**Background**

Households with hard floors want daily dust, hair and crumbs taken up without getting out a full-size cleaner. They need a small round robot vacuum mop: switched on by hand, left to roam a room, then emptied and recharged by hand. It needn't map the room or return to a dock.

The maker is a small-appliance firm with a moulding shop, a press shop and assembly lines. Its suppliers cover machining, castings, wire and sheet parts, rubber, textiles, motors, packaging and electronics.

**Goals**

- Sweep, vacuum and damp-wipe in one pass.
- Turn away from walls and furniture unaided.
- Sweep at least 5 mm beyond the widest part of the body, to clear skirting boards.
- Travel at 0.15 m/s or more.
- Clean for 1 hour per charge, drawing 4 W.
- Hold 250 ml and 50 g of dust, and empty without tools.

**Constraints**

- Volume: 200,000 a year.
- Body at most 260 mm across, bristles excepted, to pass between chair legs. Height at most 70 mm, to pass under sofas.
- Mass at most 600 g, for lifting with one hand.
- Supply: one 3.7 V lithium-ion cell, as in the maker's other products.
- Charging: any USB-C lead with a plug body up to 12.35 × 6.5 mm, in no more than 4 hours.
- Use: indoors on dry or slightly damp hard floors, with dust and hair about.
- Safety: IEC 60335-1 and 60335-2-2; the cell to IEC 62133-2.

---

### What 4 W and 500 g allow

I split the 4 W equally: 2 W for moving and sweeping, 2 W for air. A 1,200 mAh 18650 cell holds 3.7 V × 1.2 Ah = 4.4 Wh, or 1.1 h at 4 W.

I aim for 500 g. The body is 230 mm across and 60 mm high. The drive wheels sit 72 mm ahead of centre and the rear wheels 58 mm behind. With the centre of mass near the middle, the drive wheels carry 58/130 × 500 g = 223 g, or 1.1 N per tyre.

### Turning at a wall without sensing it

| Question | Chosen | Alternative | Why it loses |
|---|---|---|---|
| Escape from walls | Driven wheel pair on a free-swivelling turret | Two separately driven wheels and a bumper | Needs a second gearmotor, reversing drivers and a rim that moves and senses all round; nobody asks for steering |
| Side brushes | Belts from the drive gearbox | A motor for each | Each brush needs only about 4 mN m at 125 rpm, yet each motor would need its own large reduction |
| Fan | Flat, under the dust box | On edge | The 50 mm rotor's scroll is about 62 mm over its walls; even a 70 mm robot has only 61 mm inside |
| Mop | Cloth trailing by its own weight | Sprung plate | 2 N at friction 0.4 adds 0.8 N × 13 mm = 10 mN m at the axle, which, with rolling drag, would swing the turret on a dusty floor |

The axle is driven through mitre gears by a shaft on the swivel axis, so the axle's torque also tries to turn the turret. The turret must stay put while rolling and let go at a wall.

The tyres have a 13 mm radius and stand 16 mm either side of the swivel. The turret breaks away when one tyre slips. Balancing both torques gives 14.3 mm × friction × 1.1 N, plus about 1 mN m from the thrust ring:

- clean floor, friction 0.8: 14 mN m
- dusty floor, friction 0.3: 6 mN m

Rolling and mop drag should take about 4 mN m, so the turret holds. Both tyres would slip together only at 0.8 × 2.2 N × 13 mm = 23 mN m on a clean floor, so the turret swings first.

### Getting 20 mN m from a small motor

The size 130 motor gives 1.2 mN m at 7,500 rpm. It lies flat, because a worm turns the drive through a right angle and reduces it 30:1 in one mesh. A 19-tooth pinion on a 38-tooth gear doubles that to 60:1.

- Speed: 7,500 / 60 = 125 rpm; × π × 26 mm = 0.17 m/s.
- Worm wheel: 1.2 × 30 × 0.48 efficiency = 17.3 mN m. The brushes take about 4.7.
- Axle: 12.6 × 2 × 0.8 = 20 mN m, against the 14 needed.

The mitre gears are module 0.7. With the motor stalled at 4 mN m, the worm wheel gives 58 mN m and the axle could see up to (58 − 5) × 2 × 0.8 = 85 mN m. The force at the gears' 5.35 mm mean radius is then 16 N. On a 3.25 mm face this bends the teeth at about 25 MPa, against acetal's yield strength of about 65 MPa, so they survive a stall. Running at 20 mN m bends them at only 25 × 20 / 85 = 6 MPa.

The gearbox case extends down as a 6.4 mm journal inside the turret's sleeve. A sideways push at the tyres therefore goes into the case, not the gears. Weight goes through a 15 mm thrust ring on the chassis. No wire crosses the swivel, so it turns endlessly.

### Sweeping past the rim

Two equal gears above the gearbox turn opposite ways. Each carries a 9.5 mm pulley, belted to a 19 mm pulley on its brush. The 165 mm silicone belts are stretched to about 198 mm, and slip if a brush jams. Brush centres at x = ±73 mm and a 51 mm reach put the bristles 73 + 51 − 115 = 9 mm past the side.

### Air path and dust box

Air enters a 55 × 8 mm slot, rises to the dust box, passes a felt filter and enters the fan below. It leaves through the rear rim and floor. I estimate 2 L/s at 260 Pa: 2 L/s / 440 mm² = 4.5 m/s in the riser.

The box is shallow over the fan and deep ahead of it: about 10,700 mm² × 22 mm plus 3,400 mm² × 22 mm, less the finger wells, is about 300 ml. Its inlet face leans 15°, so the box comes down onto the gasket instead of rubbing past it. The shut lid holds it down on the fan gasket, and two gussets back it against the inlet gasket.

### Materials and processes at 200,000 a year

| Pieces | Material | Process and what it asks |
|---|---|---|
| Chassis, top shell, rims, lid, disc, button, hinge keeper, nozzle, fan cover, straps | ABS | Injection moulding; mostly 1.2–1.6 mm walls, draft, side cores for vents, USB opening and air outlet |
| Gearbox halves, turret cap, wheels, worm, output, take-off and mitre gears, brush pulleys | Acetal | Injection moulding; greased bores serve as bearings, gears are fed round the bore to run true |
| Worm wheel, turret | PA6 | Injection moulding; nylon runs against acetal |
| Impeller, dust box, its cover, filter frame, brush hubs | PP | Injection moulding; hubs then drilled for tufts |
| Scraper | TPE | Injection moulding |
| Tyres | Natural rubber | Compression moulding, parted on the centre band |
| Four gearbox and drive shafts | C10C steel | Cold heading from wire; knurls carry torque |
| Filter, gaskets, cell pad, cloth | Felt, foam, microfibre | Die cutting |
| Board | FR4 | Etched and soldered |

Bought: motors, cell, switch, indicator, connectors, belts, tufts, hook tape, rear axles and tapping screws.

### Power and leads

The board sits under the button, with its USB-C opening in the front rim. A 0.5 A charger needs 1.2 / 0.5 = 2.4 h plus the final taper. The controller's firmware, not yet written, must stop both motors when USB is connected, the cell is below 3.2 V, or either motor exceeds 0.9 A for 2 s.

Four plugged leads serve the cell, two motors and indicator. Forks on the chassis keep the cell and motor leads clear of belts and dust box. The indicator stands on the nozzle, so no lead goes to the top.

### Building and servicing

1. Build the gearbox and screw it over the turret well. Fit turret, axle and cap from below.
2. Snap in the rear wheels. Fit scraper, nozzle, fan, cell and board, and plug in the leads.
3. Drop in brush pulleys, belts and button. Set the dust box in its bay.
4. Lower the finished top and drive six screws from below. Add brushes and cloth.

The user opens the lid and lifts out the box. One screw frees a brush; the cloth peels off.

### Check against the brief

| Target | Verdict |
|---|---|
| 260 mm across, 70 mm high | Met: 230 and 60 mm |
| 600 g | Not shown yet: 500 g is the aim. The pieces' masses have to be added up from the model, and the robot is to be weighed |
| 0.15 m/s | 0.17 m/s by calculation at 3.7 V and 1.2 mN m. Rolling takes only (4 / 1.6 + 4.7) / 14.4 = 0.5 mN m, so the motor, 7,500 / (1 − 1.2 / 4) = 10,700 rpm unloaded, should still make 10,700 × (3.2 / 3.7 − 0.5 / 4) = 7,900 rpm, or 0.18 m/s, at 3.2 V; to be tested near the 3.2 V cut-off, where the motor slows |
| 5 mm beyond the side | Met: 9 mm |
| 1 h at 4 W | 1.1 h with a new cell; to be tested with the floor sensors of change 1 running |
| Charge in 4 h | 2.4 h plus taper; to be tested |
| 250 ml, 50 g | About 300 ml gross, but only some 75 ml lies below the inlet, so 250 ml is missed until change 2 below; usable volume and 50 g to be tested |
| Empty without tools | Met: the lid's tongue and the box cover's two loops release by hand |
| USB-C plug body | Met: the 13.5 × 7.5 mm opening has 1 mm corners. A square plug's corner lies √(0.43² + 0.5²) = 0.66 mm from their centres, so it passes; 3 mm corners would stop it by √(2.43² + 2.5²) − 3 = 0.5 mm |
| Turning at walls | 20 mN m against 14; to be tested |
| Pickup and wiping | To be tested |
| Damp floors, dust and hair | Open: the turret needs hair guards, and the fan motor stands in the air stream, so running on damp floors is to be tested |
| Safety standards | Missed until the robot stops at stairs, change 1 below; the rest is to be tested, and controller firmware is still to be written |
| 200,000 a year | The chosen processes suit it; mould cavities, cycle times and line capacity have to be worked out |

These weak spots remain:

- On dusty floors only 2 mN m separates rolling from swinging. Drag has to be measured there; if the turret swings, it needs a wider thrust ring.
- The robot's coverage is random.
- The cloth presses with only about 0.1 N, so it won't shift dried stains.
- The lid flexes under the gaskets, leaving the fan gasket only lightly squeezed. If a suction test shows a leak, the lid must get stiffening ribs.
- Air crosses the felt at about 0.9 m/s, so clogging needs testing.
- The turret has no seals against hair. Guards at its axle and sleeve have to be designed, and tried with hair, before release.

Besides the hair guards, two needs are still missed, and the model below doesn't have the changes that would meet them. Both hold up its release, the first for safety:

1. The robot can't sense stairs and could fall on someone. Infrared floor sensors round the chassis must let the controller stop both motors in time. Their places round the turret well and brush recesses, their leads and their current have to be worked out, and stopping has to be tested.
2. The dust inlet has no flap, so a tilted box can spill, and dust above the inlet can fall back. A light flap must shut it when the fan stops. Its hinge and stiffness have to be worked out; whether it opens against 250 ml of dust, and airflow with the filter covered, have to be tested.

design.py (build123d, millimetres) builds the pieces and their assembly, and ends with product, the parts list, where each made piece names the folder of its shop programs. Its other words: bodies: what moves as one, the first standing still; joins: how the copies of a body hold; joints: a tree, each at 0 in the pose drawn; after: joints that move first; holds_by: the pair that keeps a setting, or hand, or load; stops: copies that meet at the end of a range; couples: gears, screws, belts and cables; rolls: how it runs on the floor; cables: drawn only; order: each copy with the way it comes from, and how far; show: about six seconds of the product at work; comes_out: pulls right out; along: threaded on before the wire is fixed; limbs: a latch, tab or flap that bends as part of its piece; yearly: how many are made in a year; spec: the ratings, loads, sizes and flows of such a product; turn: leaves its place by turning; drives: what moves each axis; tools: tool points with their payload. Part 1 of 3:

FILE: design.py
"""Round sweeping, vacuuming and mopping robot with a bump-and-go turret. The front is toward -y."""

import functools
from math import acos, asin, atan, atan2, cos, degrees, hypot, pi, radians, sin, sqrt, tan

from build123d import *


# Mouldings
WALL, THIN, RIB = 1.6, 1.2, 1.2
DRAFT, FINE_DRAFT = 1, 0.6
LEAD_IN = 0.3
BOSS, PILOT, CLEAR = 5, 1.84, 2.6  # for tapping screws 2.3
CASE_PILOT, CASE_CLEAR = 2.08, 2.9  # for tapping screws 2.6
SHAFT, SHAFT_PRESS, MOTOR_PRESS, SHAFT_RUN, SEAT = 2, 1.97, 1.95, 2.2, 5  # knurls carry the torque, so the hubs are strained by only 1.5 %

# Body
RADIUS, HEIGHT = 115, 60
UNDERSIDE, SEAM, DECK = 6, 14, 57
FLOOR, CEILING = UNDERSIDE + WALL, DECK - WALL
UNDERSIDE_R, LIP_HEIGHT = 107, 2
DECK_R, SHELL_R = 102.5, 106
SKIRT = 45  # lower edge of the top shell
RIM_INNER_R, RIM_CREST, RIM_SHOULDER = 105.3, 56, 53.8  # heights
GAP, GAP_AT, GAP_SLANT = 11, (110, -4), 20
RELIEF_WIDTH, RELIEF_R, RIM_BLEND = 68, 111.8, 0.6
NOTCH_WIDTH, NOTCH_SILL = 20, 53  # height
NOTCH_FLOOR, NOTCH_EDGE, NOTCH_LEAD_IN = 46.5, 102.3, 1.2
RIM_BOSS_R, FRONT_RIM_ANGLES, REAR_RIM_ANGLES = 109.6, (200, 270, 340), (20, 62, 118, 160)
CASE_SCREWS = [(side * x, y) for x, y in ((36, -92), (97, -22), (56, 82)) for side in (1, -1)]
CASE_JOINT, CASE_BOSS, CASE_COLUMN = 46, 5.2, 8.2
VENT_COUNT, VENT_PITCH, VENT, VENT_Z = 9, 4.6, (2.6, 8.5), 21
FLOOR_VENT, FLOOR_VENT_PITCH, FLOOR_VENT_Y = (5, 8), 8.5, 101

# Deck
LID_R, LID_CENTRES, LID_Y, LID_REAR_R, LID_SEAM, SEAM_BEVEL = 57, 50, 38.8, 103.6, 0.7, 0.5
HINGE_Y, HINGE_Z, HINGE_PIN, HINGE_PIN_LENGTH, LID_OPENS = -26, 53, 4, 3.5, 100
ARM_X, ARM_WIDTH = 22, 9
ARM_INNER_R, ARM_THICK, STOP_FACE = 8.5, 3, 0.8  # 5 N at the open lid's tip strain the arms to 24 MPa
KEEPER_X, KEEPER_BAR, KEEPER_Z, KEEPER_PLATE = 34.5, (-37.5, -30.5), 49.6, 2.4
KEEPER_SCREWS = [(KEEPER_X, HINGE_Y), (-KEEPER_X, HINGE_Y)]
TONGUE_WIDTH, TONGUE_Y, TONGUE_END, BARB, CATCH_Z, TONGUE_BEND = 16, 101.9, 36.7, 1.4, 42, -8  # the barb stays caught while the gaskets push the dust box up
DISC_AT, DISC_D, DISC_FACE_D, DISC_RING_PITCH = (0, -59.5), 55, 48, 1.5
DISC_SEAT, DISC_SCREWS = 53, [(15, 7), (-15, 7)]
BUTTON_AT, BUTTON_D, BUTTON_SURROUND, BUTTON_TOP, BUTTON_DISH = (-46, -66), 22, 24, 58.4, 1.6  # heights
BUTTON_TRAVEL, BUTTON_LATCHED, BUTTON_FLANGE, BUTTON_STOP = 2.5, 1.5, 26, CEILING - 1.5
LED_AT, LED_D, LED_SURROUND = (0, -26), 3, 4.6
LED_SEAT, LED_FLANGE, LED_PITCH, LED_STAND = 52, 3.8, 1.1, 6

# Wheels and turret
TYRE_D, TYRE_WIDTH, TREADS, WHEEL_D, WHEEL_HUB = 26, 10, 24, 19.4, 11.2
TYRE_STRETCH, TYRE_BEAD = 0.8, 0.4
AXLE_Z = TYRE_D / 2
TURRET_AT, WELL_R, WELL_TOP = (0, -72), 29, 29
TURRET_R, TURRET_WIDTH, TURRET_HEIGHT, TURRET_SCREWS = 17, 20, 10, [(0, 12.5), (0, -12.5)]
JOURNAL, JOURNAL_PLAY, SLEEVE, THRUST_RING = 6.4, 0.2, 9.6, 15  # greased
HUMP_R, CAP_PLATE = 8.6, 2.2
DRIVE_WHEEL_X = 16
REAR_WHEELS, REAR_AXLE, POCKET_R, POCKET_WIDTH = [(65, 58), (-65, 58)], 24, 14.4, 12
AXLE_THROAT, FINGER_X, FINGER_WIDTH, FINGER_TOP = 1.4, 10, 2.4, AXLE_Z - 0.75

# Gearbox, about the turret's axis
MODULE, PRESSURE_ANGLE, BACKLASH, FACE = 0.5, 20, 0.08, 3
WHEEL_TEETH, PINION_TEETH, OUTPUT_TEETH = 30, 19, 38
COARSE_MODULE, TAKE_OFF_TEETH, MITRE_TEETH = 0.7, 17, 18  # for the overhung gears, which part by their bearings' play
MITRE_NOSE, MITRE_TOE, MITRE_HEEL, MITRE_BACK = 2.6, 4.2, 6.5, 8.3
SHAFT_BODY, END_PLAY, TURRET_DROP = 3, 0.25, 0.6  # the centre shaft's two shoulders set its end play
WORM_D, WORM_LENGTH, WORM_START, WORM_PLAY, GEAR_HUB = 5, 11, 3.1, 0.08, 5
TAKE_OFF_X = COARSE_MODULE * TAKE_OFF_TEETH / 2
TAKE_OFF_Y = -sqrt((MODULE * (PINION_TEETH + OUTPUT_TEETH) / 2) ** 2 - TAKE_OFF_X**2)
WORM_Y = TAKE_OFF_Y + (MODULE * WHEEL_TEETH + WORM_D) / 2
SPLIT, GEAR_FLOOR, GEAR_CEILING, GEARBOX_WALL = 38, 31, 41.5, 1.5
HUB_END = GEAR_CEILING - 0.3
GEAR_ROOM, GEAR_ROOM_AT = (25.5, 33), (1.75, -5.5)
MOTOR_D, MOTOR_FLATS, MOTOR_LENGTH, MOTOR_SHAFT, MOTOR_FACE = 20, 15, 25, 9.5, 16  # size 130
GEARBOX_SCREWS = [((-16.5, 2), 0), ((21.5, -18.5), 90), ((33.5, 12.7), 270)]  # with the way to the wall
GEARBOX_EARS = [((-16.5, -12), 0), ((4, 16.5), 270)]
GEARBOX_DOWELS, DOWEL = [(-9, -7), (10, 6)], 2.4
TAKE_OFF_Z, IDLER_HEAD_Z = 43.8, 34.8
CENTRE_SHAFT, WORM_SHAFT, IDLER_SHAFT, IDLER_HEAD = 27.6, 21, 15.4, (3.6, 0.8)
DRIVE_AXLE = 2 * DRIVE_WHEEL_X + WHEEL_HUB  # wheels, take-off gears and impeller are pressed flush with their shafts' ends
SHOULDERS = (MITRE_BACK - MITRE_NOSE, GEAR_FLOOR - AXLE_Z - MITRE_NOSE)  # from the centre shaft's foot

# Side brushes
BRUSH_X, BRUSH_Y, BRUSH_R = 73, -48, 51
BRUSHES = [(BRUSH_X, BRUSH_Y), (-BRUSH_X, BRUSH_Y)]
TUFTS, TUFT_SPREAD, STRANDS, BRUSH_POSES = 4, 26, 14, (-26, 191)
TUFT_D, TUFT_Z, TUFT_SLOPE, TUFT_DEPTH = 2.2, 5.1, 15, 6  # free, the tips would stand 5 below the floor
TUFT_THICK, TUFT_SINK = 0.8, 0.2
HUB_D, HUB_BOTTOM, HUB_TOP, HEX, HEX_Z = 24, 2.6, 12, 5.2, 7
RECESS_R, RECESS_TOP, TOWER_TOP, UPPER_LAND, LOWER_LAND, LAND = 17, 14, 46.5, 8, 7, 3
BELT_D, BELT_Z, SMALL_PULLEY, LARGE_PULLEY, PULLEY_WIDTH = 1.5, 48.5, 9.5, 19, 3.4
BELT_SPAN = hypot(BRUSH_X - TAKE_OFF_X, BRUSH_Y - TURRET_AT[1] - TAKE_OFF_Y)
BELT_ANGLE = degrees(atan2(BRUSH_Y - TURRET_AT[1] - TAKE_OFF_Y, BRUSH_X - TAKE_OFF_X))

# Air path
SLOT, SLOT_Y, SLOT_Z = (55, 8), -30, 3
INLET, INLET_Z, INLET_LEAN, LEAN_FOOT, LEAN_TOP = (52, 8), 35.5, 15, 24, 43.5
NOZZLE_PARTING, NOZZLE_SCREWS, NOZZLE_FOOT, NOZZLE_BACK = 30, [(37, SLOT_Y), (-37, SLOT_Y)], 15, -13.2
SCRAPER_Y, SCRAPER_WIDTH, SCRAPER_Z, STRIP_Y, STRIP_PITCH, STRIP_Z = -22.3, 56, 0.2, -17, 22, 14.5  # the scraper skims without drag
STRIP_SCREWS = [(k * STRIP_PITCH, STRIP_Y) for k in (-1, 0, 1)]
# At 10000 rpm the impeller takes the motor's 1 mN m, and draws 2 L/s at 260 Pa: 4.5 m/s in the riser
FAN_AT, FAN_D, FAN_BLADES, FAN_EYE, BLADE_ROOT_R, BLADE_SWEEP = (0, 52), 50, 11, 36, 16.5, 48
FAN_PLATE, FAN_DOME, FAN_HUB_Z, FAN_TOP, FAN_GAP = 19.9, 21.7, 20.9, 25.7, 0.6
SCROLL_TOP = FAN_TOP + FAN_GAP
FAN_MOTOR_D, FAN_MOTOR_HEIGHT = 24.4, 12.3  # size 300
MOTOR_HOOK, MOTOR_BARB = 4, 0.7
VOLUTE = [(5, 27.5), (-29.5, 0), (0, -31.5), (34.5, 0), (28, 24)]  # about the fan's axis
DIFFUSER = [(20, 64), (-23, 64), (-23, 50), (4.5, 32.5)]
SCROLL_WALL, SCROLL_END_R = 1.4, RELIEF_R - 2
FAN_SCREWS = [(-32, -9), (36, -9), (33.5, 21), (-23.5, 21)]  # about the fan's axis
FAN_LEAD_SLOT, CRUSH = 3.4, 0.2
BOX_WIDTH, BOX_FRONT, BOX_REAR, BOX_FRONT_R, BOX_REAR_R = 132, -10, 87, 36, 46
BOX_TOP, BOX_PARTING, SHELF, SUMP_REAR, SUMP_R, SCALLOP_R = 54, 51, 30, 36, 37, 12
BOX_MIDDLE, BOX_WALL = (BOX_FRONT + BOX_REAR) / 2, 1.5
SUMP_FRONT = BOX_FRONT + (LEAN_TOP - LEAN_FOOT) * tan(radians(INLET_LEAN))
BAY_GAP, BAY_TOP, GUSSET_X, GUSSET_TOP, GUSSET_RAMP = 0.6, 17, 10, 44, 10
GRIP_WELLS, GRIP_WELL, GRIP_DEPTH = [(14, 24), (-14, 24)], 19, 14
LOOP_WIDTH, LOOP_WINDOW, LOOP_GAP, LUG, LUG_Z = 14, 8, 0.25, 0.9, 47.5
FILTER_D, FILTER_Z, FILTER_THICK, FILTER_FRAME, FILTER_BARB, FRAME_LUG = 60, 33.6, 1.5, 3, 0.5, 10
FRAME_Z, FRAME_PARTING, FRAME_CATCH = FILTER_Z + FILTER_THICK - 0.25, 0.5, 0.9
FOAM, FOAM_FITTED = 3, SHELF - SCROLL_TOP - 1.5  # soft closed-cell EPDM sponge: squeezed by 27 %, each gasket pushes with 5 N
INLET_GASKET = (INLET[0] + 7, INLET[1] + 6.4)
NOZZLE_FACE = BOX_FRONT + (LEAN_TOP - INLET_Z) * tan(radians(INLET_LEAN)) - FOAM_FITTED / cos(radians(INLET_LEAN))

# Mop: it hangs by its leading edge, which is 1 clear of the floor, and trails with its own damp weight of 0.1 N
PADS, PAD, PAD_THICK = [(39, 15), (-39, 15)], (74, 16), 1
CLOTH_THICK, CLOTH_WIDTH, CLOTH_FRONT, CLOTH_REAR = 3, 156, 6, 68
CLOTH_ROOT, CLOTH_Z = PADS[0][1] + PAD[1] / 2, UNDERSIDE - 2 * PAD_THICK - CLOTH_THICK
CLOTH_SAG = degrees(asin(CLOTH_Z / (CLOTH_REAR - CLOTH_ROOT)))  # the limp cloth is drawn flat

# Electrics
CELL_D, CELL_LENGTH, CELL_AT, CELL_Z = 18.4, 68, (85.5, 17), 18  # size 18650, with its protection board
CELL_PAD, CELL_PAD_THICK, CELL_PAD_GAP = (10, 8), 3, 2
STRAP_SCREWS, STRAP_WIDTH = [(13.8, 0), (-13.8, 0)], 14
BOARD_Z, BOARD_THICK, BOARD_ANGLE = 20, 1.6, degrees(atan2(BUTTON_AT[1], BUTTON_AT[0]))
BOARD_CORNERS = [(-27, -23), (21, -23), (31.5, -11), (31.5, 9.5), (-27, 9.5)]  # about the button's axis, x outward
BOARD_HOLES, BOARD_REST = [(21, -13), (-14.5, 5)], (-19.5, -13)
SOCKETS = {"cell": ((-23, -8), 3), "lamp": ((-23, 3), 4), "drive": ((-23, -18), 2), "fan": ((-16.5, -18), 2)}  # JST PH; the lamp's has a spare pole, so that the cell's plug fits only its own
PH_PITCH, PH_DEPTH, PH_HEIGHT, PLUG_TOP = 2, 4.5, 6, 8
USB_X, USB_OPENING, USB_Z = 28.1, (13.5, 7.5), 23.2  # takes the body of a USB-C plug
SWITCH, PLUNGER_SHOULDER, PLUNGER_D = 8.5, 11, 2.6
BOARD_TOP = BOARD_Z + BOARD_THICK
FORK_X, FORK_Y, FAN_FORK, FORK_SLOT = 12, -47, (-75, 20), 1.2

CUT = Mode.SUBTRACT
UP = (Align.CENTER, Align.CENTER, Align.MIN)


def level(z):
    return Plane.XY.offset(z)


def lean(height, angle=FINE_DRAFT):
    return height * tan(radians(angle))


def polar(r, angle):
    return r * cos(radians(angle)), r * sin(radians(angle))


def shifted(points, by):
    return [(x + by[0], y + by[1]) for x, y in points]


def drafted(amount, angle=DRAFT, mode=Mode.ADD, sketch=None):
    """Extrudes the sketch, or the pending one, along z, so that it narrows by the draft as it goes."""
    solids = []
    for solid in extrude(sketch, amount=amount, dir=(0, 0, 1), mode=Mode.PRIVATE).solids():
        start = solid.bounding_box().min.Z if amount > 0 else solid.bounding_box().max.Z
        sides = [face for face in solid.faces() if abs(face.normal_at().Z) < 0.01]
        solids.append(solid.draft(sides, Plane((0, 0, start), z_dir=(0, 0, amount)), angle))
    add(solids, mode=mode)


def turned(*corners, mode=Mode.ADD):
    """Revolves the (r, z) corners about z, at each current location."""
    with BuildPart(mode=Mode.PRIVATE) as body:
        with BuildSketch(Plane.XZ):
            Polygon(*corners, align=None)
        revolve(axis=Axis.Z)
    add(body.part, mode=mode)


def peg(d, root, tip, mode=Mode.ADD):
    """A drafted round boss or core that is d across at its tip."""
    turned((0, root), (d / 2 + lean(abs(tip - root)), root), (d / 2, tip), (0, tip), mode=mode)


def bore(d, mouth, end, land=None):
    """A straight hole with a lead-in at its mouth; a long one is straight only over the land at its end, and drafted before."""
    way = 1 if end > mouth else -1
    r = d / 2 + (lean(abs(end - mouth) - land) if land else 0)
    waist = [(d / 2, end - way * land)] if land else []
    turned((0, mouth), (r + LEAD_IN, mouth), (r, mouth + way * LEAD_IN), *waist, (d / 2, end), (0, end), mode=CUT)


def pilot(d, mouth, end):
    """A drafted hole for a tapping screw, with a lead-in."""
    inward = LEAD_IN if end > mouth else -LEAD_IN
    turned((0, mouth), (d / 2 + LEAD_IN, mouth), (d / 2, mouth + inward), (d / 2 - lean(abs(end - mouth)), end), (0, end), mode=CUT)


def gap_outline(grow=0):
    """The two slanted gaps between the rims."""
    for side in (1, -1):
        with Locations((side * GAP_AT[0], GAP_AT[1])):
            Rectangle(30, GAP + 2 * grow, rotation=side * GAP_SLANT)


def relief_outline(grow=0, r=RELIEF_R):
    with Locations((0, RADIUS)):
        Rectangle(RELIEF_WIDTH + 2 * grow, 30)
    Circle(r - grow, mode=CUT)


def lid_outline(grow=0):
    """The oval, running out over the deck's edge at the rear."""
    with Locations((0, LID_Y)):
        SlotCenterToCenter(LID_CENTRES, 2 * (LID_R + grow))
    x, y = polar(1.2 * RADIUS, degrees(atan2(LID_Y, LID_CENTRES / 2)))
    Polygon((0, LID_Y), (LID_CENTRES / 2, LID_Y), (x, y), (-x, y), (-LID_CENTRES / 2, LID_Y), align=None)


def box_outline(grow=0):
    with Locations((0, BOX_MIDDLE)):
        Rectangle(BOX_WIDTH + 2 * grow, BOX_REAR - BOX_FRONT + 2 * grow)
    fillet(vertices().group_by(Axis.Y)[0], BOX_FRONT_R + grow)
    fillet(vertices().group_by(Axis.Y)[-1], BOX_REAR_R + grow)


def bay_outline(grow):
    """Round the dust box's sump, where it stands on the floor."""
    grow -= lean(BOX_PARTING - FLOOR, DRAFT)
    box_outline(grow)
    with Locations((0, SUMP_FRONT - grow - 0.5)):
        Rectangle(2 * BOX_WIDTH, SUMP_REAR - SUMP_FRONT + 2 * grow + 0.7, align=(Align.CENTER, Align.MIN), mode=Mode.INTERSECT)


def scroll_outline(grow=0, diffuser=DIFFUSER):
    """The volute round the impeller, and its diffuser out to the rear rim."""
    volute = shifted(VOLUTE, FAN_AT)
    with BuildSketch(mode=Mode.PRIVATE) as plan:
        with BuildLine():
            ThreePointArc(*volute[:3])
            ThreePointArc(*volute[2:])
            Polyline(volute[-1], *shifted(diffuser, FAN_AT), volute[0])
        make_face()
        if grow:
            offset(amount=grow, kind=Kind.INTERSECTION)
    add(plan.sketch)


def scroll_screw_webs(width):
    for x, y in FAN_SCREWS:
        with Locations(Location((x + FAN_AT[0], y + FAN_AT[1]), degrees(atan2(y, x)))):
            Rectangle(6, width, align=(Align.MAX, Align.CENTER))


def rim_bosses(angles):
    return [Location(polar(RIM_BOSS_R, angle), angle) for angle in angles]


def board_place(z=BOARD_Z):
    return Location((*BUTTON_AT, z), BOARD_ANGLE)


def on_board(x, y, z):
    return tuple((board_place(0) * Pos(x, y, z)).position)


def chassis_notches(grow, top, depth, angle):
    """Where the chassis follows the rims' gaps and rear relief."""
    with BuildSketch(level(top), mode=Mode.PRIVATE) as gaps:
        gap_outline(grow - lean(DECK - SEAM))
        Circle(SHELL_R + lean(DECK - SEAM) - grow, mode=CUT)
    with BuildSketch(level(top), mode=Mode.PRIVATE) as relief:
        relief_outline(grow, RELIEF_R + lean(DECK - SEAM))
    drafted(-depth, angle, CUT, [*gaps.sketch.faces(), *relief.sketch.faces()])


def wheel_pocket(grow):
    """The arch over a rear wheel, about the wheel's place on the floor."""
    r, width = POCKET_R + grow, POCKET_WIDTH + 2 * grow
    foot = r + lean(AXLE_Z - UNDERSIDE, 2)
    with BuildPart(mode=Mode.PRIVATE) as arch:
        with BuildSketch(Plane.YZ):
            with BuildLine():
                Polyline((-r, AXLE_Z + 0.5), (-foot, UNDERSIDE), (foot, UNDERSIDE), (r, AXLE_Z + 0.5))
                ThreePointArc((r, AXLE_Z + 0.5), (0, AXLE_Z + r), (-r, AXLE_Z + 0.5))
            make_face()
        extrude(amount=width, both=True)
        with BuildSketch(level(AXLE_Z + r + 1)):
            Rectangle(width - 0.4, 4 * r)
        drafted(-AXLE_Z - r, -DRAFT, Mode.INTERSECT)
    return arch.part


def axle_slot():
    """The way up for a rear axle: between its fingers, to a round seat in each wall of the arch."""
    seat_r, mouth = SHAFT / 2 + 0.03, [(1.2, FLOOR), (1.3, UNDERSIDE), (-1.3, UNDERSIDE), (-1.2, FLOOR)]
    with BuildPart(mode=Mode.PRIVATE) as slot:
        with BuildSketch(Plane.YZ):
            Polygon(*mouth, (-seat_r, AXLE_Z), (seat_r, AXLE_Z), align=None)
            with Locations((0, AXLE_Z)):
                Circle(seat_r)
        extrude(amount=POCKET_WIDTH / 2 + WALL + 0.4, both=True)
        with BuildSketch(Plane.YZ):
            Polygon(*mouth, (-AXLE_THROAT / 2, FINGER_TOP), (AXLE_THROAT / 2, FINGER_TOP), align=None)
        extrude(amount=REAR_AXLE / 2 + 0.3, both=True)
    return slot.part


def motor_hook_windows():
    """The room under the barbs of the fan motor's hooks, open through the floor."""
    r, top = FAN_MOTOR_D / 2 + 0.1, FLOOR + FAN_MOTOR_HEIGHT + 0.1
    with BuildPart(mode=Mode.PRIVATE) as windows:
        with BuildSketch(level(top)):
            with Locations(FAN_AT), GridLocations(0, 2 * r - 1.6, 1, 2):
                Rectangle(MOTOR_HOOK + 0.2, 1.6)
        drafted(UNDERSIDE - top, -FINE_DRAFT)
    return windows.part


def make_chassis():
    lip_r, lip_top, edge_r = RADIUS - WALL - 0.3, SEAM + LIP_HEIGHT, RADIUS - 0.4
    tower_foot = RECESS_TOP - WALL
    board_posts = [on_board(x, y, 0) for x, y in BOARD_HOLES]
    with BuildPart() as chassis:
        # Tub with a sloping edge, and a lip inside the rims
        turned((0, UNDERSIDE), (UNDERSIDE_R, UNDERSIDE), (edge_r - 0.1, SEAM - 2), (edge_r, SEAM), (lip_r, SEAM), (lip_r - 0.1, lip_top), (0, lip_top))
        chassis_notches(0, SEAM, SEAM, -DRAFT)
        chassis_notches(WALL + 0.4, lip_top, LIP_HEIGHT, DRAFT)
        with BuildPart(mode=CUT):
            turned((0, FLOOR), (UNDERSIDE_R - 0.6, FLOOR), (lip_r - THIN - 0.2, SEAM - 2), (lip_r - THIN - 0.1, lip_top), (0, lip_top))
            chassis_notches(WALL + THIN + 0.4, lip_top, SEAM, -DRAFT)

        # Turret well with its thrust ring, and the gearbox's dowel holes and bosses
        with Locations(TURRET_AT):
            peg(2 * (WELL_R + WALL), FLOOR, WELL_TOP)
            roof, thrust = WELL_TOP - WALL, AXLE_Z + TURRET_HEIGHT
            turned((0, UNDERSIDE), (WELL_R + lean(roof - UNDERSIDE), UNDERSIDE), (WELL_R, roof), (THRUST_RING / 2 + 0.1, roof), (THRUST_RING / 2, thrust), (0, thrust), mode=CUT)
            bore(SLEEVE + 0.6, thrust, WELL_TOP, 1.5)
            with Locations(*GEARBOX_DOWELS):
                peg(DOWEL + 0.15, roof, WELL_TOP, CUT)
            with Locations(*[at for at, _ in GEARBOX_EARS]):
                peg(BOSS, WELL_TOP, SPLIT - GEARBOX_WALL)
                pilot(PILOT, SPLIT - GEARBOX_WALL, WELL_TOP - 0.4)

        # Brush recesses and towers
        with Locations(*BRUSHES):
            peg(2 * (RECESS_R + WALL), FLOOR, RECESS_TOP)
            peg(UPPER_LAND + 3, RECESS_TOP, TOWER_TOP)
            peg(2 * RECESS_R, UNDERSIDE, tower_foot, CUT)
            upper, lower = UPPER_LAND / 2 + 0.2, LOWER_LAND / 2 + 0.2
            turned((0, tower_foot), (lower, tower_foot), (lower, tower_foot + LAND), (upper, TOWER_TOP - LAND), (upper, TOWER_TOP - LEAD_IN), (upper + LEAD_IN, TOWER_TOP), (0, TOWER_TOP), mode=CUT)

        # Rear wheel pockets; each end of an axle snaps up between two free fingers, which bend by 2 %, and has a wall beyond it
        with BuildSketch(level(FLOOR)):
            with Locations(*REAR_WHEELS), GridLocations(REAR_AXLE + 0.6 + RIB, 0, 2, 1):
                Rectangle(RIB, 5)
        drafted(AXLE_Z + SHAFT - FLOOR, FINE_DRAFT)
        with BuildPart(mode=Mode.PRIVATE) as fingers:
            with BuildSketch(Plane.YZ):
                Polygon((-2.2, FLOOR), (2.2, FLOOR), (1.6, FINGER_TOP), (-1.6, FINGER_TOP), align=None)
            extrude(amount=REAR_AXLE, both=True)
            with BuildSketch(level(FLOOR)):
                with GridLocations(2 * FINGER_X, 0, 2, 1):
                    Rectangle(FINGER_WIDTH, 6)
            drafted(AXLE_Z - FLOOR, FINE_DRAFT, Mode.INTERSECT)
        with Locations(*REAR_WHEELS):
            add([wheel_pocket(WALL - 0.1), fingers.part])
            add([wheel_pocket(0), axle_slot()], mode=CUT)

        # Bay for the dust box, which keeps leads out and spilled dust in
        with BuildPart():
            for grow, angle, mode in ((BAY_GAP + RIB + 0.2, FINE_DRAFT, Mode.ADD), (BAY_GAP, -DRAFT, CUT)):
                with BuildSketch(level(FLOOR)):
                    bay_outline(grow)
                drafted(BAY_TOP - FLOOR, angle, mode)
            with BuildSketch(level(BAY_TOP)):
                scroll_outline(SCROLL_WALL / 2)
            extrude(amount=FLOOR - BAY_TOP, mode=CUT)

        # Scroll with the cover's bosses, the motor's ring with its crush ribs and two hooks, and the floor vents
        with BuildPart():
            with BuildSketch(level(SCROLL_TOP)):
                scroll_outline(SCROLL_WALL - 0.2)
                scroll_screw_webs(RIB)
                Circle(SCROLL_END_R - 0.2, mode=Mode.INTERSECT)
            drafted(FLOOR - SCROLL_TOP, -FINE_DRAFT)
            with Locations(*shifted(FAN_SCREWS, FAN_AT)):
                peg(BOSS, FLOOR, SCROLL_TOP)
                pilot(PILOT, SCROLL_TOP, SCROLL_TOP - 8)
            with BuildSketch(level(SCROLL_TOP)):
                scroll_outline()
            drafted(FLOOR - SCROLL_TOP, FINE_DRAFT, CUT)
            with Locations(FAN_AT):
                peg(FAN_MOTOR_D + 0.6 + 2 * THIN, FLOOR, FLOOR + 8)
                peg(FAN_MOTOR_D + 0.6, FLOOR + 8, FLOOR, CUT)
            with BuildSketch(level(FLOOR)):
                with Locations(FAN_AT), PolarLocations(FAN_MOTOR_D / 2 + 0.3, 8, 22.5):
                    Rectangle(1.6, RIB)
            drafted(8, FINE_DRAFT)
            with Locations(FAN_AT):
                bore(FAN_MOTOR_D - CRUSH, FLOOR + 8, FLOOR)
            with BuildSketch(level(SCROLL_TOP)):
                with Locations((FAN_AT[0] + VOLUTE[1][0], FAN_AT[1])):
                    Rectangle(8, FAN_LEAD_SLOT)
                with Locations((FAN_AT[0] - FAN_MOTOR_D / 2, FAN_AT[1])):
                    Rectangle(6, 6)
                with Locations(FAN_AT):
                    Rectangle(MOTOR_HOOK + 3, FAN_MOTOR_D + 6)
            drafted(FLOOR - SCROLL_TOP, FINE_DRAFT, CUT)
        r, catch = FAN_MOTOR_D / 2, FLOOR + FAN_MOTOR_HEIGHT + 0.1
        with BuildPart(mode=Mode.PRIVATE) as hook:
            with BuildSketch(Plane.YZ):
                Polygon((r - MOTOR_BARB, FLOOR), (r + 1.6, FLOOR), (r + 1.2, catch + 1.2), (r + 0.1, catch + 1.2), (r - MOTOR_BARB, catch + 0.2), align=None)
            extrude(amount=MOTOR_HOOK, both=True)
            with BuildSketch(level(FLOOR)):
                Rectangle(MOTOR_HOOK + 0.3, 4 * r)
            drafted(FAN_DOME - FLOOR, FINE_DRAFT, Mode.INTERSECT)
        with Locations(FAN_AT), PolarLocations(0, 2):
            add(hook.part)
        add(motor_hook_windows(), mode=CUT)
        with Locations(*shifted(FAN_SCREWS, FAN_AT)):
            peg(CLEAR, UNDERSIDE, SCROLL_TOP - 8 - WALL, CUT)
        with BuildSketch(level(UNDERSIDE)):
            with Locations((0, FLOOR_VENT_Y)), GridLocations(FLOOR_VENT_PITCH, 0, 4, 1):
                RectangleRounded(*FLOOR_VENT, 1)
            # Openings for the nozzle and the scraper
            with Locations((0, SLOT_Y)):
                RectangleRounded(SLOT[0] + 2 * THIN + 0.5, SLOT[1] + 2 * THIN + 0.5, 3.4)
            with Locations((0, SCRAPER_Y)):
                Rectangle(SCRAPER_WIDTH + 0.6, THIN + 0.2)
        extrude(amount=WALL, mode=CUT)

        # Cradle for the cell
        with BuildPart():
            with BuildSketch(level(CELL_Z - 2)):
                with Locations(CELL_AT):
                    with GridLocations(0, 44, 1, 2):
                        Rectangle(CELL_D + 3, RIB)
                    with Locations((0, CELL_PAD_GAP / 2)), GridLocations(0, CELL_LENGTH + CELL_PAD_GAP + RIB + 0.2, 1, 2):
                        Rectangle(CELL_PAD[0], RIB)
            drafted(FLOOR - CELL_Z + 2, -FINE_DRAFT)
            with Locations((*CELL_AT, CELL_Z)):
                Cylinder(CELL_D / 2, CELL_LENGTH, rotation=(90, 0, 0), mode=CUT)

        # Bosses for strap, board, nozzle and clamp strip
        for places, top in ((shifted(STRAP_SCREWS, CELL_AT), CELL_Z), (board_posts, BOARD_Z), (NOZZLE_SCREWS, NOZZLE_FOOT), (STRIP_SCREWS, STRIP_Z)):
            with Locations(*places):
                peg(BOSS, FLOOR, top)
                pilot(PILOT, top, FLOOR - 0.4)
        with Locations(on_board(*BOARD_REST, 0)):  # a post under the sockets
            peg(2.6, FLOOR, BOARD_Z)

        # Forks that keep the leads clear of the belts and the dust box
        for at, angle, root, height in (((FORK_X, FORK_Y), 0, WELL_TOP, 8), ((-FORK_X, FORK_Y), 0, WELL_TOP, 8), (FAN_FORK, 90, FLOOR, 6)):
            with BuildSketch(level(root)):
                with Locations(Location(at, angle)), GridLocations(0, FORK_SLOT + RIB, 1, 2):
                    Rectangle(3, RIB)
            drafted(height, FINE_DRAFT)

        # Columns for the case screws, each with a socket for the shell's boss
        with Locations(*CASE_SCREWS):
            peg(CASE_COLUMN, FLOOR, CASE_JOINT + 1)
            peg(CASE_COLUMN - 2.6, UNDERSIDE, CASE_JOINT - WALL, CUT)
            bore(CASE_BOSS + 0.3, CASE_JOINT + 1, CASE_JOINT)
            peg(CASE_CLEAR, CASE_JOINT, CASE_JOINT - WALL, CUT)

        # Blends at the roots of the well, the recesses, the towers and the columns
        rings = chassis.edges().filter_by(GeomType.CIRCLE).filter_by(lambda edge: edge.is_closed and edge.radius > CASE_COLUMN / 2)
        fillet(rings.filter_by(lambda edge: min(abs(edge.arc_center.Z - z) for z in (FLOOR, RECESS_TOP, WELL_TOP - WALL)) < 0.01), WALL / 2)
    return chassis.part


def side_panel_wedges(mode=Mode.ADD):
    """Wedges that hold the two panels which close the gaps between the rims."""
    with BuildSketch(level(SKIRT), mode=Mode.PRIVATE) as plan:
        gap_outline(WALL - 0.2)
    drafted(SEAM - SKIRT, DRAFT, mode, plan.sketch)


def box_opening(mode=Mode.ADD):
    with BuildSketch(level(CEILING), mode=Mode.PRIVATE) as plan:
        box_outline(0.6)
        with Locations((0, BOX_MIDDLE)):
            Rectangle(BOX_WIDTH + 6, LOOP_WIDTH + 2)
    drafted(SKIRT - CEILING, DRAFT, mode, plan.sketch)


def notch_way(mode=Mode.ADD):
    """Room in the shell for the finger notch and the lid's tongue."""
    with BuildSketch(level(SKIRT), mode=Mode.PRIVATE) as plan:
        with Locations((0, TONGUE_Y - 4)):
            Rectangle(NOTCH_WIDTH + 2 * WALL + 1, 12, align=(Align.CENTER, Align.MIN))
    drafted(CEILING - SKIRT, FINE_DRAFT, mode, plan.sketch)


def arm_ways():
    """Room for the lid's arms; the wall of the lid's recess runs on above it as a beam, which stops the open lid."""
    edge = LID_Y - LID_R - LID_SEAM
    stop = HINGE_Z + (STOP_FACE - (edge - HINGE_Y) * cos(radians(LID_OPENS))) / sin(radians(LID_OPENS))
    with BuildPart(mode=Mode.PRIVATE) as ways:
        for side in (1, -1):
            with BuildSketch(Plane.YZ.offset(side * (ARM_X - ARM_WIDTH / 2 - 0.4))):
                Polygon((edge - 3, SKIRT), (BOX_FRONT + 2, SKIRT), (BOX_FRONT + 2, CEILING), (edge, CEILING), (edge, stop), (edge - 3, stop - lean(3, LID_OPENS - 90)), align=None)
            extrude(amount=side * (ARM_WIDTH + HINGE_PIN_LENGTH + 0.8), dir=(1, 0, 0))
    return ways.part


def make_top_shell():
    foot_r, recess = SHELL_R + lean(DECK - SEAM) - 0.05, CEILING - WALL
    scallops = [(side * BOX_WIDTH / 2, BOX_MIDDLE) for side in (1, -1)]
    with BuildPart() as shell:
        # Deck, chamfer and skirt
        turned((0, DECK), (DECK_R, DECK), (SHELL_R, DECK - SHELL_R + DECK_R), (foot_r, SEAM), (0, SEAM))
        with BuildPart(mode=CUT):
            turned((0, SEAM), (RADIUS, SEAM), (RADIUS, SKIRT), (0, SKIRT))
            side_panel_wedges(CUT)
        with BuildSketch(level(SKIRT)):  # lugs for the rims
            with Locations(*rim_bosses(FRONT_RIM_ANGLES + REAR_RIM_ANGLES)), Locations((-2, 0)):
                RectangleRounded(9.6, 7, 1.5)
        extrude(amount=WALL)
        with BuildPart(mode=CUT):
            turned((0, CEILING), (DECK_R - 0.7, CEILING), (SHELL_R - WALL, CEILING - 2.6), (foot_r - WALL, SEAM), (0, SEAM))
            with BuildSketch(level(recess)):
                lid_outline(LID_SEAM + WALL)
            extrude(amount=WALL, mode=CUT)
            with BuildSketch(level(recess)):
                box_outline(0.6 + WALL - 0.2)
                with Locations(*scallops):
                    Circle(SCALLOP_R + WALL - 0.2)
            drafted(SKIRT - recess, DRAFT, CUT)
            with Locations(DISC_AT):
                peg(DISC_D + 0.4 + 2 * WALL, CEILING, DISC_SEAT - WALL, CUT)

        # Recess for the lid, with a bevelled edge
        with BuildSketch(level(CEILING)):
            lid_outline(LID_SEAM)
        extrude(amount=WALL, mode=CUT)
        with BuildSketch(level(DECK)):
            with Locations((0, LID_Y)):
                SlotCenterToCenter(LID_CENTRES, 2 * (LID_R + LID_SEAM + SEAM_BEVEL))
        drafted(-2 * SEAM_BEVEL, 45, CUT)

        # A rib each side of each hinge arm, from the box's collar forward
        with BuildSketch(level(CEILING)):
            with Locations((0, BOX_FRONT - 1.2)):
                for x in (ARM_X - ARM_WIDTH / 2 - 1.2, KEEPER_X):
                    with GridLocations(2 * x, 0, 2, 1):
                        Rectangle(1.1, 25, align=(Align.CENTER, Align.MAX))
        drafted(KEEPER_Z + 0.2 - CEILING, FINE_DRAFT)

        # Opening for the dust box, with two finger scallops
        box_opening(CUT)
        with Locations(*scallops):
            peg(2 * SCALLOP_R, CEILING, SKIRT + WALL, CUT)

        add(arm_ways(), mode=CUT)
        with Locations(*KEEPER_SCREWS):
            peg(BOSS, CEILING, KEEPER_Z)
            pilot(PILOT, KEEPER_Z, CEILING + 0.4)

        notch_way(CUT)

        # Seat for the disc, and holes for the button and the indicator
        with Locations(DISC_AT):
            peg(DISC_D + 0.5, DECK, DISC_SEAT, CUT)
            turned((0, DISC_SEAT), (1.9, DISC_SEAT), (1.8, DECK), (0, DECK))  # stub of the sprue
            with Locations(*DISC_SCREWS):
                bore(CLEAR, DISC_SEAT, DISC_SEAT - WALL)
                peg(BOSS, DISC_SEAT - WALL, DISC_SEAT - THIN, CUT)
        with Locations(BUTTON_AT):
            guide = BUTTON_D / 2 + 0.3
            peg(2 * (guide + THIN), CEILING, BUTTON_STOP)  # collar that guides the whole stroke
            turned((0, BUTTON_STOP), (guide, BUTTON_STOP), (guide, DECK - 0.7), (BUTTON_SURROUND / 2, DECK), (0, DECK), mode=CUT)
        with Locations(LED_AT):
            r, mouth = LED_D / 2 + 0.15, LED_SEAT + 1.4
            peg(LED_STAND, CEILING, mouth)  # a funnel that finds the indicator as the top is lowered
            turned((0, mouth), (r + 0.7, mouth), (r, mouth + 1.2), (r, DECK - 0.65), (LED_SURROUND / 2, DECK), (0, DECK), mode=CUT)

        # Sleeves that keep the brush pulleys down while a brush is changed
        with Locations(*BRUSHES):
            tip = BELT_Z + PULLEY_WIDTH / 2 + 0.4
            peg(UPPER_LAND, CEILING, tip)
            peg(UPPER_LAND - 2, tip, CEILING, CUT)

        # Bosses for the case screws and holes for the rims' screws
        for places, roof in ((CASE_SCREWS[:4], CEILING), (CASE_SCREWS[4:], recess)):
            with Locations(*places):
                peg(CASE_BOSS, roof, CASE_JOINT)
                pilot(CASE_PILOT, CASE_JOINT, roof + 0.4)
        with Locations(*rim_bosses(FRONT_RIM_ANGLES + REAR_RIM_ANGLES)):
            bore(CLEAR, SKIRT, SKIRT + WALL)
    return shell.part


@functools.cache
def rim_arcs():
    """The front and the rear arc: a sloping crown, an outer wall and an end wall at each gap."""
    flare, eave = lean(RIM_SHOULDER - SEAM), RIM_CREST - WALL
    inner = SHELL_R + 0.25
    with BuildPart(mode=Mode.PRIVATE) as ring:
        with BuildSketch(Plane.XZ) as section:
            Polygon((RIM_INNER_R, eave), (inner, eave), (inner + flare, SEAM), (RADIUS, SEAM), (RADIUS - flare, RIM_SHOULDER), (RIM_INNER_R, RIM_CREST), align=None)
            fillet(section.vertices().sort_by(Axis.Y)[-1], 0.8)
            fillet(section.vertices().sort_by(Axis.X)[-2], 1.5)
        revolve(axis=Axis.Z)
        with BuildPart(mode=CUT):
            turned((DECK_R, SEAM), (RADIUS - WALL, SEAM), (RADIUS - WALL - flare, RIM_SHOULDER - 1.3), (inner, eave), (DECK_R, eave))
            for outline in (gap_outline, relief_outline):
                with BuildSketch(level(DECK)):
                    outline(WALL)
                drafted(-DECK, FINE_DRAFT, CUT)
            with BuildSketch(level(DECK)):
                with Locations((0, RADIUS)):
                    Rectangle(NOTCH_WIDTH + 2 * WALL, 30)
            drafted(SKIRT - DECK, FINE_DRAFT, CUT)
        for outline in (gap_outline, relief_outline):
            with BuildSketch(level(DECK)):
                outline()
            drafted(-DECK, FINE_DRAFT, CUT)
        # Blends on the outer corners at the gaps and the relief
        upright = ring.edges().filter_by(lambda edge: edge.bounding_box().size.Z > 30 and hypot(edge.center().X, edge.center().Y) > RADIUS - 1)
        fillet(upright.filter_by(lambda edge: abs(edge.center().Y) > 0.01), RIM_BLEND)
    return ring.part.solids().sort_by(Axis.Y)


def add_rim_bosses(angles):
    with BuildSketch(level(SKIRT + WALL + 1), mode=Mode.PRIVATE) as webs:
        with Locations(*rim_bosses(angles)):
            Rectangle(RADIUS - WALL - RIM_BOSS_R + 0.2, 1, align=(Align.MIN, Align.CENTER))
    drafted(RIM_SHOULDER - SKIRT - WALL - 1.1, -FINE_DRAFT, sketch=webs.sketch)
    with Locations(*rim_bosses(angles)):
        peg(BOSS - 0.4, RIM_SHOULDER + 0.3, SKIRT + WALL)
        pilot(PILOT, SKIRT + WALL, RIM_SHOULDER - 0.1)


def usb_opening(reach):
    """The opening for a USB-C plug, from inside the front rim outward."""
    way = (*polar(1, BOARD_ANGLE), 0)
    with BuildPart(mode=Mode.PRIVATE) as opening:
        with BuildSketch(Plane((*polar(RADIUS - 3, BOARD_ANGLE), USB_Z), x_dir=(-way[1], way[0], 0), z_dir=way)):
            RectangleRounded(*USB_OPENING, 1)  # a plug body with square corners passes too
        extrude(amount=reach)
    return opening.part


def vent_slots(reach):
    """The exhaust slots, from inside the rear rim outward."""
    with BuildPart(mode=Mode.PRIVATE) as slots:
        with BuildSketch(Plane.XZ.offset(-(RELIEF_R - 4.5))):
            with Locations((0, VENT_Z)), GridLocations(VENT_PITCH, 0, VENT_COUNT, 1):
                SlotOverall(VENT[1], VENT[0], rotation=90)
        extrude(amount=-reach)
    return slots.part


def make_front_rim():
    with BuildPart() as rim:
        add(rim_arcs()[0])
        add_rim_bosses(FRONT_RIM_ANGLES)
        add(usb_opening(10), mode=CUT)
    return rim.part


def finger_notch(mode=Mode.ADD):
    """A pocket in the rim's crown; the outer wall runs on behind it as a sill."""
    for floor, outer_r in ((NOTCH_SILL, 1.1 * RADIUS), (NOTCH_FLOOR, RELIEF_R - THIN)):
        with BuildSketch(level(DECK), mode=Mode.PRIVATE) as plan:
            with Locations((0, RADIUS)):
                Rectangle(NOTCH_WIDTH, 2 * (RADIUS - NOTCH_EDGE + 2))
            Circle(outer_r, mode=Mode.INTERSECT)
        drafted(floor - DECK, DRAFT, mode, plan.sketch)
    with BuildSketch(Plane.YZ, mode=Mode.PRIVATE) as lead_in:  # of 30 degrees, for the lid's tongue
        front = NOTCH_EDGE - 0.3
        Polygon((front, NOTCH_FLOOR - (NOTCH_LEAD_IN + 0.3) / tan(radians(30))), (NOTCH_EDGE + NOTCH_LEAD_IN, NOTCH_FLOOR), (front, NOTCH_FLOOR), align=None)
    extrude(lead_in.sketch, amount=TONGUE_WIDTH / 2 + 1, both=True, mode=mode)


def make_rear_rim():
    with BuildPart() as rim:
        add(rim_arcs()[1])
        add_rim_bosses(REAR_RIM_ANGLES)
        # The notch's floor reaches under the lid, and a lip below its edge is the catch
        with BuildPart():
            with BuildSketch(level(DECK)):
                with Locations((0, NOTCH_EDGE - lean(DECK - SKIRT))):
                    Rectangle(NOTCH_WIDTH + 2 * WALL, 6, align=(Align.CENTER, Align.MIN))
            drafted(SKIRT - DECK, FINE_DRAFT)
            split(bisect_by=level(RIM_CREST - WALL), keep=Keep.BOTTOM)
        with BuildSketch(level(SKIRT)):
            with Locations((0, NOTCH_EDGE)):
                Rectangle(NOTCH_WIDTH, WALL, align=(Align.CENTER, Align.MIN))
        drafted(CATCH_Z - SKIRT, FINE_DRAFT)
        finger_notch(CUT)
        add(vent_slots(10), mode=CUT)
    return rim.part


def arm_hollow():
    """The inside of a hinge arm's hook, in y and z about the hinge; its straight side meets the stop."""
    bottom = -sqrt(ARM_INNER_R**2 - STOP_FACE**2)
    with BuildLine() as hook:
        Polyline((STOP_FACE, bottom), (STOP_FACE - lean(5 - bottom), 5), (ARM_INNER_R + 0.1, 5), (ARM_INNER_R, 0))
        RadiusArc((ARM_INNER_R, 0), (STOP_FACE, bottom), ARM_INNER_R)
    make_face(hook.edges())


def make_lid():
    pin_r, hook = HINGE_PIN / 2, CATCH_Z
    outer_r, back, root = ARM_INNER_R + ARM_THICK, STOP_FACE - ARM_THICK, CEILING - HINGE_Z + 0.2
    with BuildPart() as lid:
        with BuildSketch(level(CEILING)):
            lid_outline()
        extrude(amount=WALL)
        turned((0, CEILING), (LID_REAR_R, CEILING), (LID_REAR_R, DECK - LID_REAR_R + DECK_R), (DECK_R, DECK), (0, DECK), mode=Mode.INTERSECT)

        # Two hooked arms that pass under the deck's edge, each with a pin outward
        for side in (1, -1):
            across = Plane.YZ.offset(side * ARM_X).shift_origin((side * ARM_X, HINGE_Y, HINGE_Z))
            with BuildPart():
                with BuildSketch(across):
                    with BuildLine():
                        foot = (back + 0.15, -sqrt(outer_r**2 - (back + 0.15) ** 2))
                        Polyline(foot, (back, 0), (-pin_r / 2, pin_r / 2), (pin_r, pin_r / 2), (pin_r, root), (outer_r + 0.05, root), (outer_r, 0))
                        RadiusArc((outer_r, 0), foot, outer_r)
                    make_face()
                    Circle(pin_r)
                extrude(amount=ARM_WIDTH, both=True)
                with BuildSketch(level(DECK)):
                    with Locations((side * ARM_X, HINGE_Y)):
                        Rectangle(ARM_WIDTH, 30)
                drafted(-20, FINE_DRAFT, Mode.INTERSECT)
                with BuildSketch(across):
                    Circle(pin_r - 0.05)
                extrude(amount=side * (ARM_WIDTH / 2 + HINGE_PIN_LENGTH))
            with BuildSketch(across):
                arm_hollow()
            extrude(amount=ARM_WIDTH / 2 + 0.2, both=True, mode=CUT)

        # Snap tongue behind the finger notch, with a ramp of 30 degrees on and 45 off
        with BuildPart():
            with BuildSketch(Plane.YZ):
                Polygon((TONGUE_Y - 1.4, CEILING), (TONGUE_Y - THIN, TONGUE_END), (TONGUE_Y - 0.2, TONGUE_END), (NOTCH_EDGE + BARB, hook - BARB - 0.4), (NOTCH_EDGE + BARB, hook - BARB),
                        (TONGUE_Y, hook + NOTCH_EDGE - TONGUE_Y), (TONGUE_Y, CEILING), align=None)
            extrude(amount=TONGUE_WIDTH, both=True)
            with BuildSketch(level(CEILING)):
                with Locations((0, TONGUE_Y)):
                    Rectangle(TONGUE_WIDTH, 10)
            drafted(-20, DRAFT, Mode.INTERSECT)

        # Pads near the hinge and the catch, which hold the dust box down by its rim
        with Locations((0, BOX_MIDDLE)), GridLocations(30, BOX_REAR - BOX_FRONT - 3, 2, 2):
            peg(3, CEILING, BOX_TOP + THIN)
    return lid.part


def make_hinge_keeper():
    jaw_x, seat_r = ARM_X + ARM_WIDTH / 2 + 0.3, HINGE_PIN / 2 + 0.15
    with BuildPart() as keeper:
        with BuildSketch(level(KEEPER_Z - KEEPER_PLATE)):
            with Locations((0, KEEPER_BAR[0])):
                RectangleRounded(2 * KEEPER_X + 7, HINGE_Y + 5 - KEEPER_BAR[0], 3, align=(Align.CENTER, Align.MIN))
            with Locations((0, KEEPER_BAR[1])):
                RectangleRounded(2 * jaw_x, 20, 1, align=(Align.CENTER, Align.MIN), mode=CUT)
            with Locations(*KEEPER_SCREWS):
                Circle(CLEAR / 2, mode=CUT)
        drafted(KEEPER_PLATE)
        with BuildSketch(level(KEEPER_Z)):
            with Locations((0, HINGE_Y)), GridLocations(2 * jaw_x + 3.4, 0, 2, 1):
                Rectangle(3.2, HINGE_PIN + 4)
        drafted(CEILING - KEEPER_Z - 0.1)
        with BuildSketch(Plane.YZ.shift_origin((0, HINGE_Y, HINGE_Z))):
            Circle(seat_r)
            Polygon((-seat_r, 0), (seat_r, 0), (seat_r + 0.1, HINGE_PIN), (-seat_r - 0.1, HINGE_PIN), align=None)
        extrude(amount=2 * jaw_x, both=True, mode=CUT)
    return keeper.part


def make_disc():
    r, face_r, under = DISC_D / 2, DISC_FACE_D / 2, HEIGHT - WALL
    count = round(2 * face_r / DISC_RING_PITCH)
    spun_face = [(face_r * (1 - k / count), HEIGHT - 0.04 * (k % 2)) for k in range(count + 1)]
    with BuildPart() as disc:
        turned((0, under), (face_r - 0.6, under), (r - WALL, DECK - 0.6), (r - WALL + 0.1, DISC_SEAT), (r, DISC_SEAT), (r - 0.1, DECK + 0.1), *spun_face)
        with Locations(*DISC_SCREWS):
            peg(BOSS, under, DISC_SEAT)
            pilot(PILOT, DISC_SEAT, under + 0.2)
    return disc.part

def make_button():
    r, foot, flange = BUTTON_D / 2, BOARD_TOP + PLUNGER_SHOULDER, BUTTON_STOP - THIN
    dish = BUTTON_TOP - BUTTON_DISH
    with BuildPart() as button:
        with BuildSketch(Plane.XZ):
            with BuildLine():
                Polyline((0, dish), (0, dish - 1.4), (r - 1.5, BUTTON_TOP - 1.7), (r - 1.4, flange), (BUTTON_FLANGE / 2, flange), (BUTTON_FLANGE / 2, BUTTON_STOP), (r + 0.08, BUTTON_STOP), (r, BUTTON_TOP - 0.5))
                ThreePointArc((r, BUTTON_TOP - 0.5), (r - 0.35, BUTTON_TOP - 0.03), (r - 0.9, BUTTON_TOP - 0.03))
                TangentArc((0, dish), (r - 0.9, BUTTON_TOP - 0.03), tangent=(1, 0))
            make_face()
        revolve(axis=Axis.Z)
        # Hollow stem, pressed on the switch's plunger
        peg(PLUNGER_D + 2.2, dish - 0.8, foot)
        bore(PLUNGER_D - 0.05, foot, foot + 3)
        peg(PLUNGER_D - 0.5, foot + 3, dish - THIN, CUT)
    return button.part


def involute(angle):
    return tan(angle) - angle


def half_tooth(r, teeth, module):
    """Half the angle, in degrees, that a tooth takes at radius r."""
    pitch_r = module * teeth / 2
    base_r = pitch_r * cos(radians(PRESSURE_ANGLE))
    at_pitch = (pi - BACKLASH / MODULE) * module / (4 * pitch_r)
    return degrees(at_pitch + involute(radians(PRESSURE_ANGLE)) - involute(acos(min(base_r / r, 1))))


def toothed_outline(teeth, flank):
    """Teeth from three (r, half angle) points of a flank; the first tooth lies on +x."""
    with BuildLine() as outline:
        for k in range(teeth):
            at, step = k * 360 / teeth, 360 / teeth
            ThreePointArc(*[polar(r, at - half) for r, half in flank])
            Line(polar(flank[2][0], at - flank[2][1]), polar(flank[2][0], at + flank[2][1]))
            ThreePointArc(*[polar(r, at + half) for r, half in flank[::-1]])
            Line(polar(flank[0][0], at + flank[0][1]), polar(flank[0][0], at + step - flank[0][1]))
    make_face(outline.edges())


def spur_outline(teeth, module=MODULE):
    radii = [module * (teeth / 2 + k) for k in (-1.25, 0, 1)]
    toothed_outline(teeth, [(r, half_tooth(r, teeth, module)) for r in radii])


def meshing(teeth, mate_teeth, mate_turn, line):
    """How far a gear is turned to mesh with its mate, from which it lies in the direction line."""
    return line + 180 - (0.5 - (line - mate_turn) * mate_teeth / 360) * 360 / teeth


def belt_groove(pitch_d):
    """(r, z) corners of a pulley's rim, from below to above."""
    seat, flange, half = (pitch_d - BELT_D) / 2, pitch_d / 2 + 0.55, PULLEY_WIDTH / 2
    return [(flange, BELT_Z - half), (flange, BELT_Z - 0.95), (seat, BELT_Z - 0.55), (seat, BELT_Z + 0.55), (flange, BELT_Z + 0.95), (flange, BELT_Z + half)]


def make_worm():
    lead, tip_r, root_r = pi * MODULE, WORM_D / 2 + MODULE, WORM_D / 2 - 1.2 * MODULE
    width = lambda r: lead / 4 + WORM_PLAY / 2 + (r - WORM_D / 2) * tan(radians(PRESSURE_ANGLE))
    with BuildPart(mode=Mode.PRIVATE) as groove:
        with BuildLine():
            Helix(lead, lead, WORM_D / 2)
        with BuildSketch(Plane.XZ):
            Polygon((root_r, -width(root_r)), (tip_r + 0.1, -width(tip_r + 0.1)), (tip_r + 0.1, width(tip_r + 0.1)), (root_r, width(root_r)), align=None)
        sweep(is_frenet=True)
    with BuildPart() as worm:
        Cylinder(tip_r, WORM_LENGTH, align=UP, rotation=(0, 0, 90))
        mesh = TAKE_OFF_X - WORM_START
        for k in range(-3, 6):
            with Locations((0, 0, mesh + k * lead)):
                add(groove.part, mode=CUT)
        bore(SHAFT_PRESS, WORM_LENGTH, MOTOR_FACE - MOTOR_SHAFT - WORM_START, SEAT)  # the shaft stops on its floor
    return worm.part


def make_worm_wheel():
    with BuildPart() as wheel:
        with BuildSketch(level(GEAR_FLOOR)):
            spur_outline(PINION_TEETH)
        extrude(amount=SPLIT - FACE / 2 - GEAR_FLOOR)
        with BuildSketch(level(SPLIT - FACE / 2)):
            spur_outline(WHEEL_TEETH)
        extrude(amount=FACE)
        peg(MODULE * WHEEL_TEETH - 3.6, SPLIT + FACE / 2, SPLIT - 0.3, CUT)
        peg(GEAR_HUB, SPLIT - 0.3, HUB_END)
        bore(SHAFT_PRESS, GEAR_FLOOR, HUB_END, SEAT)
    return wheel.part


def make_output_gear():
    bottom, web_r = GEAR_FLOOR + 0.5, MODULE * OUTPUT_TEETH / 2 - 2.2
    with BuildPart() as gear:
        with BuildSketch(level(bottom)):
            spur_outline(OUTPUT_TEETH)
        extrude(amount=FACE)
        peg(2 * web_r, bottom + FACE, bottom + WALL, CUT)
        peg(GEAR_HUB, bottom, HUB_END)
        peg(GEAR_HUB, bottom, GEAR_FLOOR)
        bore(SHAFT_PRESS, GEAR_FLOOR, HUB_END, SEAT)
    return gear.part


def make_take_off_gear():
    top = BELT_Z + PULLEY_WIDTH / 2
    with BuildPart() as gear:
        with BuildSketch(level(TAKE_OFF_Z)):
            spur_outline(TAKE_OFF_TEETH, COARSE_MODULE)
        extrude(amount=FACE)
        turned((0, TAKE_OFF_Z + FACE), *belt_groove(SMALL_PULLEY), (0, top))
        turned((GEAR_HUB / 2, TAKE_OFF_Z), (3.9, TAKE_OFF_Z), (3.8, TAKE_OFF_Z + 2), (GEAR_HUB / 2 + 0.1, TAKE_OFF_Z + 2), mode=CUT)
        bore(SHAFT_PRESS, TAKE_OFF_Z, top)
    return gear.part


def make_mitre_gear():
    """Straight bevel teeth whose cones meet at the origin."""
    pitch_r = COARSE_MODULE * MITRE_TEETH / 2
    cone, virtual_teeth = pitch_r * sqrt(2), MITRE_TEETH * sqrt(2)
    heights = [COARSE_MODULE * k for k in (-1.25, 0, 1)]
    with BuildPart() as gear:
        for z in (MITRE_TOE, MITRE_HEEL):
            with BuildSketch(level(z)):
                toothed_outline(MITRE_TEETH, [(z * tan(pi / 4 + atan(h / cone)), half_tooth(cone + h, virtual_teeth, COARSE_MODULE) * sqrt(2)) for h in heights])
        loft(ruled=True)
        Cylinder(pitch_r + 0.4, 2 * MITRE_BACK, align=UP, mode=Mode.INTERSECT)
        peg(GEAR_HUB, MITRE_HEEL, MITRE_BACK)
        peg(GEAR_HUB - 0.6, MITRE_TOE, MITRE_NOSE)
        bore(SHAFT_PRESS, MITRE_BACK, MITRE_NOSE)
    return gear.part


def wire_shaft(length):  # knurls are left plain
    with BuildPart() as shaft:
        Cylinder(SHAFT / 2, length, align=UP)
        chamfer(shaft.edges().filter_by(GeomType.CIRCLE), 0.2)
    return shaft.part


def centre_shaft_profile():
    """A seat at each end, with a shoulder for its gear."""
    r, body = SHAFT / 2, SHAFT_BODY / 2
    return [(0, 0), (r - 0.2, 0), (r, 0.2), (r, SHOULDERS[0]), (body, SHOULDERS[0]), (body, SHOULDERS[1]), (r, SHOULDERS[1]), (r, CENTRE_SHAFT - 0.2), (r - 0.2, CENTRE_SHAFT), (0, CENTRE_SHAFT)]


def make_centre_shaft():  # knurls are left plain
    with BuildPart() as shaft:
        turned(*centre_shaft_profile())
    return shaft.part


def make_worm_wheel_shaft():
    return wire_shaft(WORM_SHAFT)


def make_drive_axle():
    return wire_shaft(DRIVE_AXLE)


def make_rear_axle():  # ISO 2338
    return wire_shaft(REAR_AXLE)


def make_idler_shaft():
    with BuildPart() as shaft:
        Cylinder(SHAFT / 2, IDLER_SHAFT, align=UP)
        chamfer(shaft.edges().sort_by(Axis.Z)[-1], 0.2)
        with Locations((0, 0, -IDLER_HEAD[1])):
            Cylinder(IDLER_HEAD[0] / 2, IDLER_HEAD[1], align=UP)
        fillet(shaft.edges().filter_by(GeomType.CIRCLE).group_by(SortBy.RADIUS)[-1], 0.2)
    return shaft.part


def gear_room(grow=0):
    with Locations(GEAR_ROOM_AT):
        RectangleRounded(GEAR_ROOM[0] + 2 * grow, GEAR_ROOM[1] + 2 * grow, 5 + grow)


def motor_room(grow=0):
    with Locations((MOTOR_FACE + MOTOR_LENGTH / 2, WORM_Y)):
        Rectangle(MOTOR_LENGTH + 0.3 + 2 * grow, MOTOR_D + 0.3 + 2 * grow)


def motor_seats(mode=Mode.ADD):
    """Half-round seats for the motor's two bearing bosses, and a way out for its tags."""
    with Locations((MOTOR_FACE, WORM_Y, SPLIT)):
        Cylinder(3.05, 6, rotation=(0, 90, 0), mode=mode)
        with Locations((MOTOR_LENGTH + 1, 0, 0)):
            Cylinder(5.05, 4, rotation=(0, 90, 0), mode=mode)
            Box(4, MOTOR_D - 2, 2.4, mode=mode)


def ear_outline(ears, width=6.4):
    for at, way in ears:
        with Locations(Location(at, way)):
            Circle(width / 2)
            Rectangle(4.6, width, align=(Align.MIN, Align.CENTER))
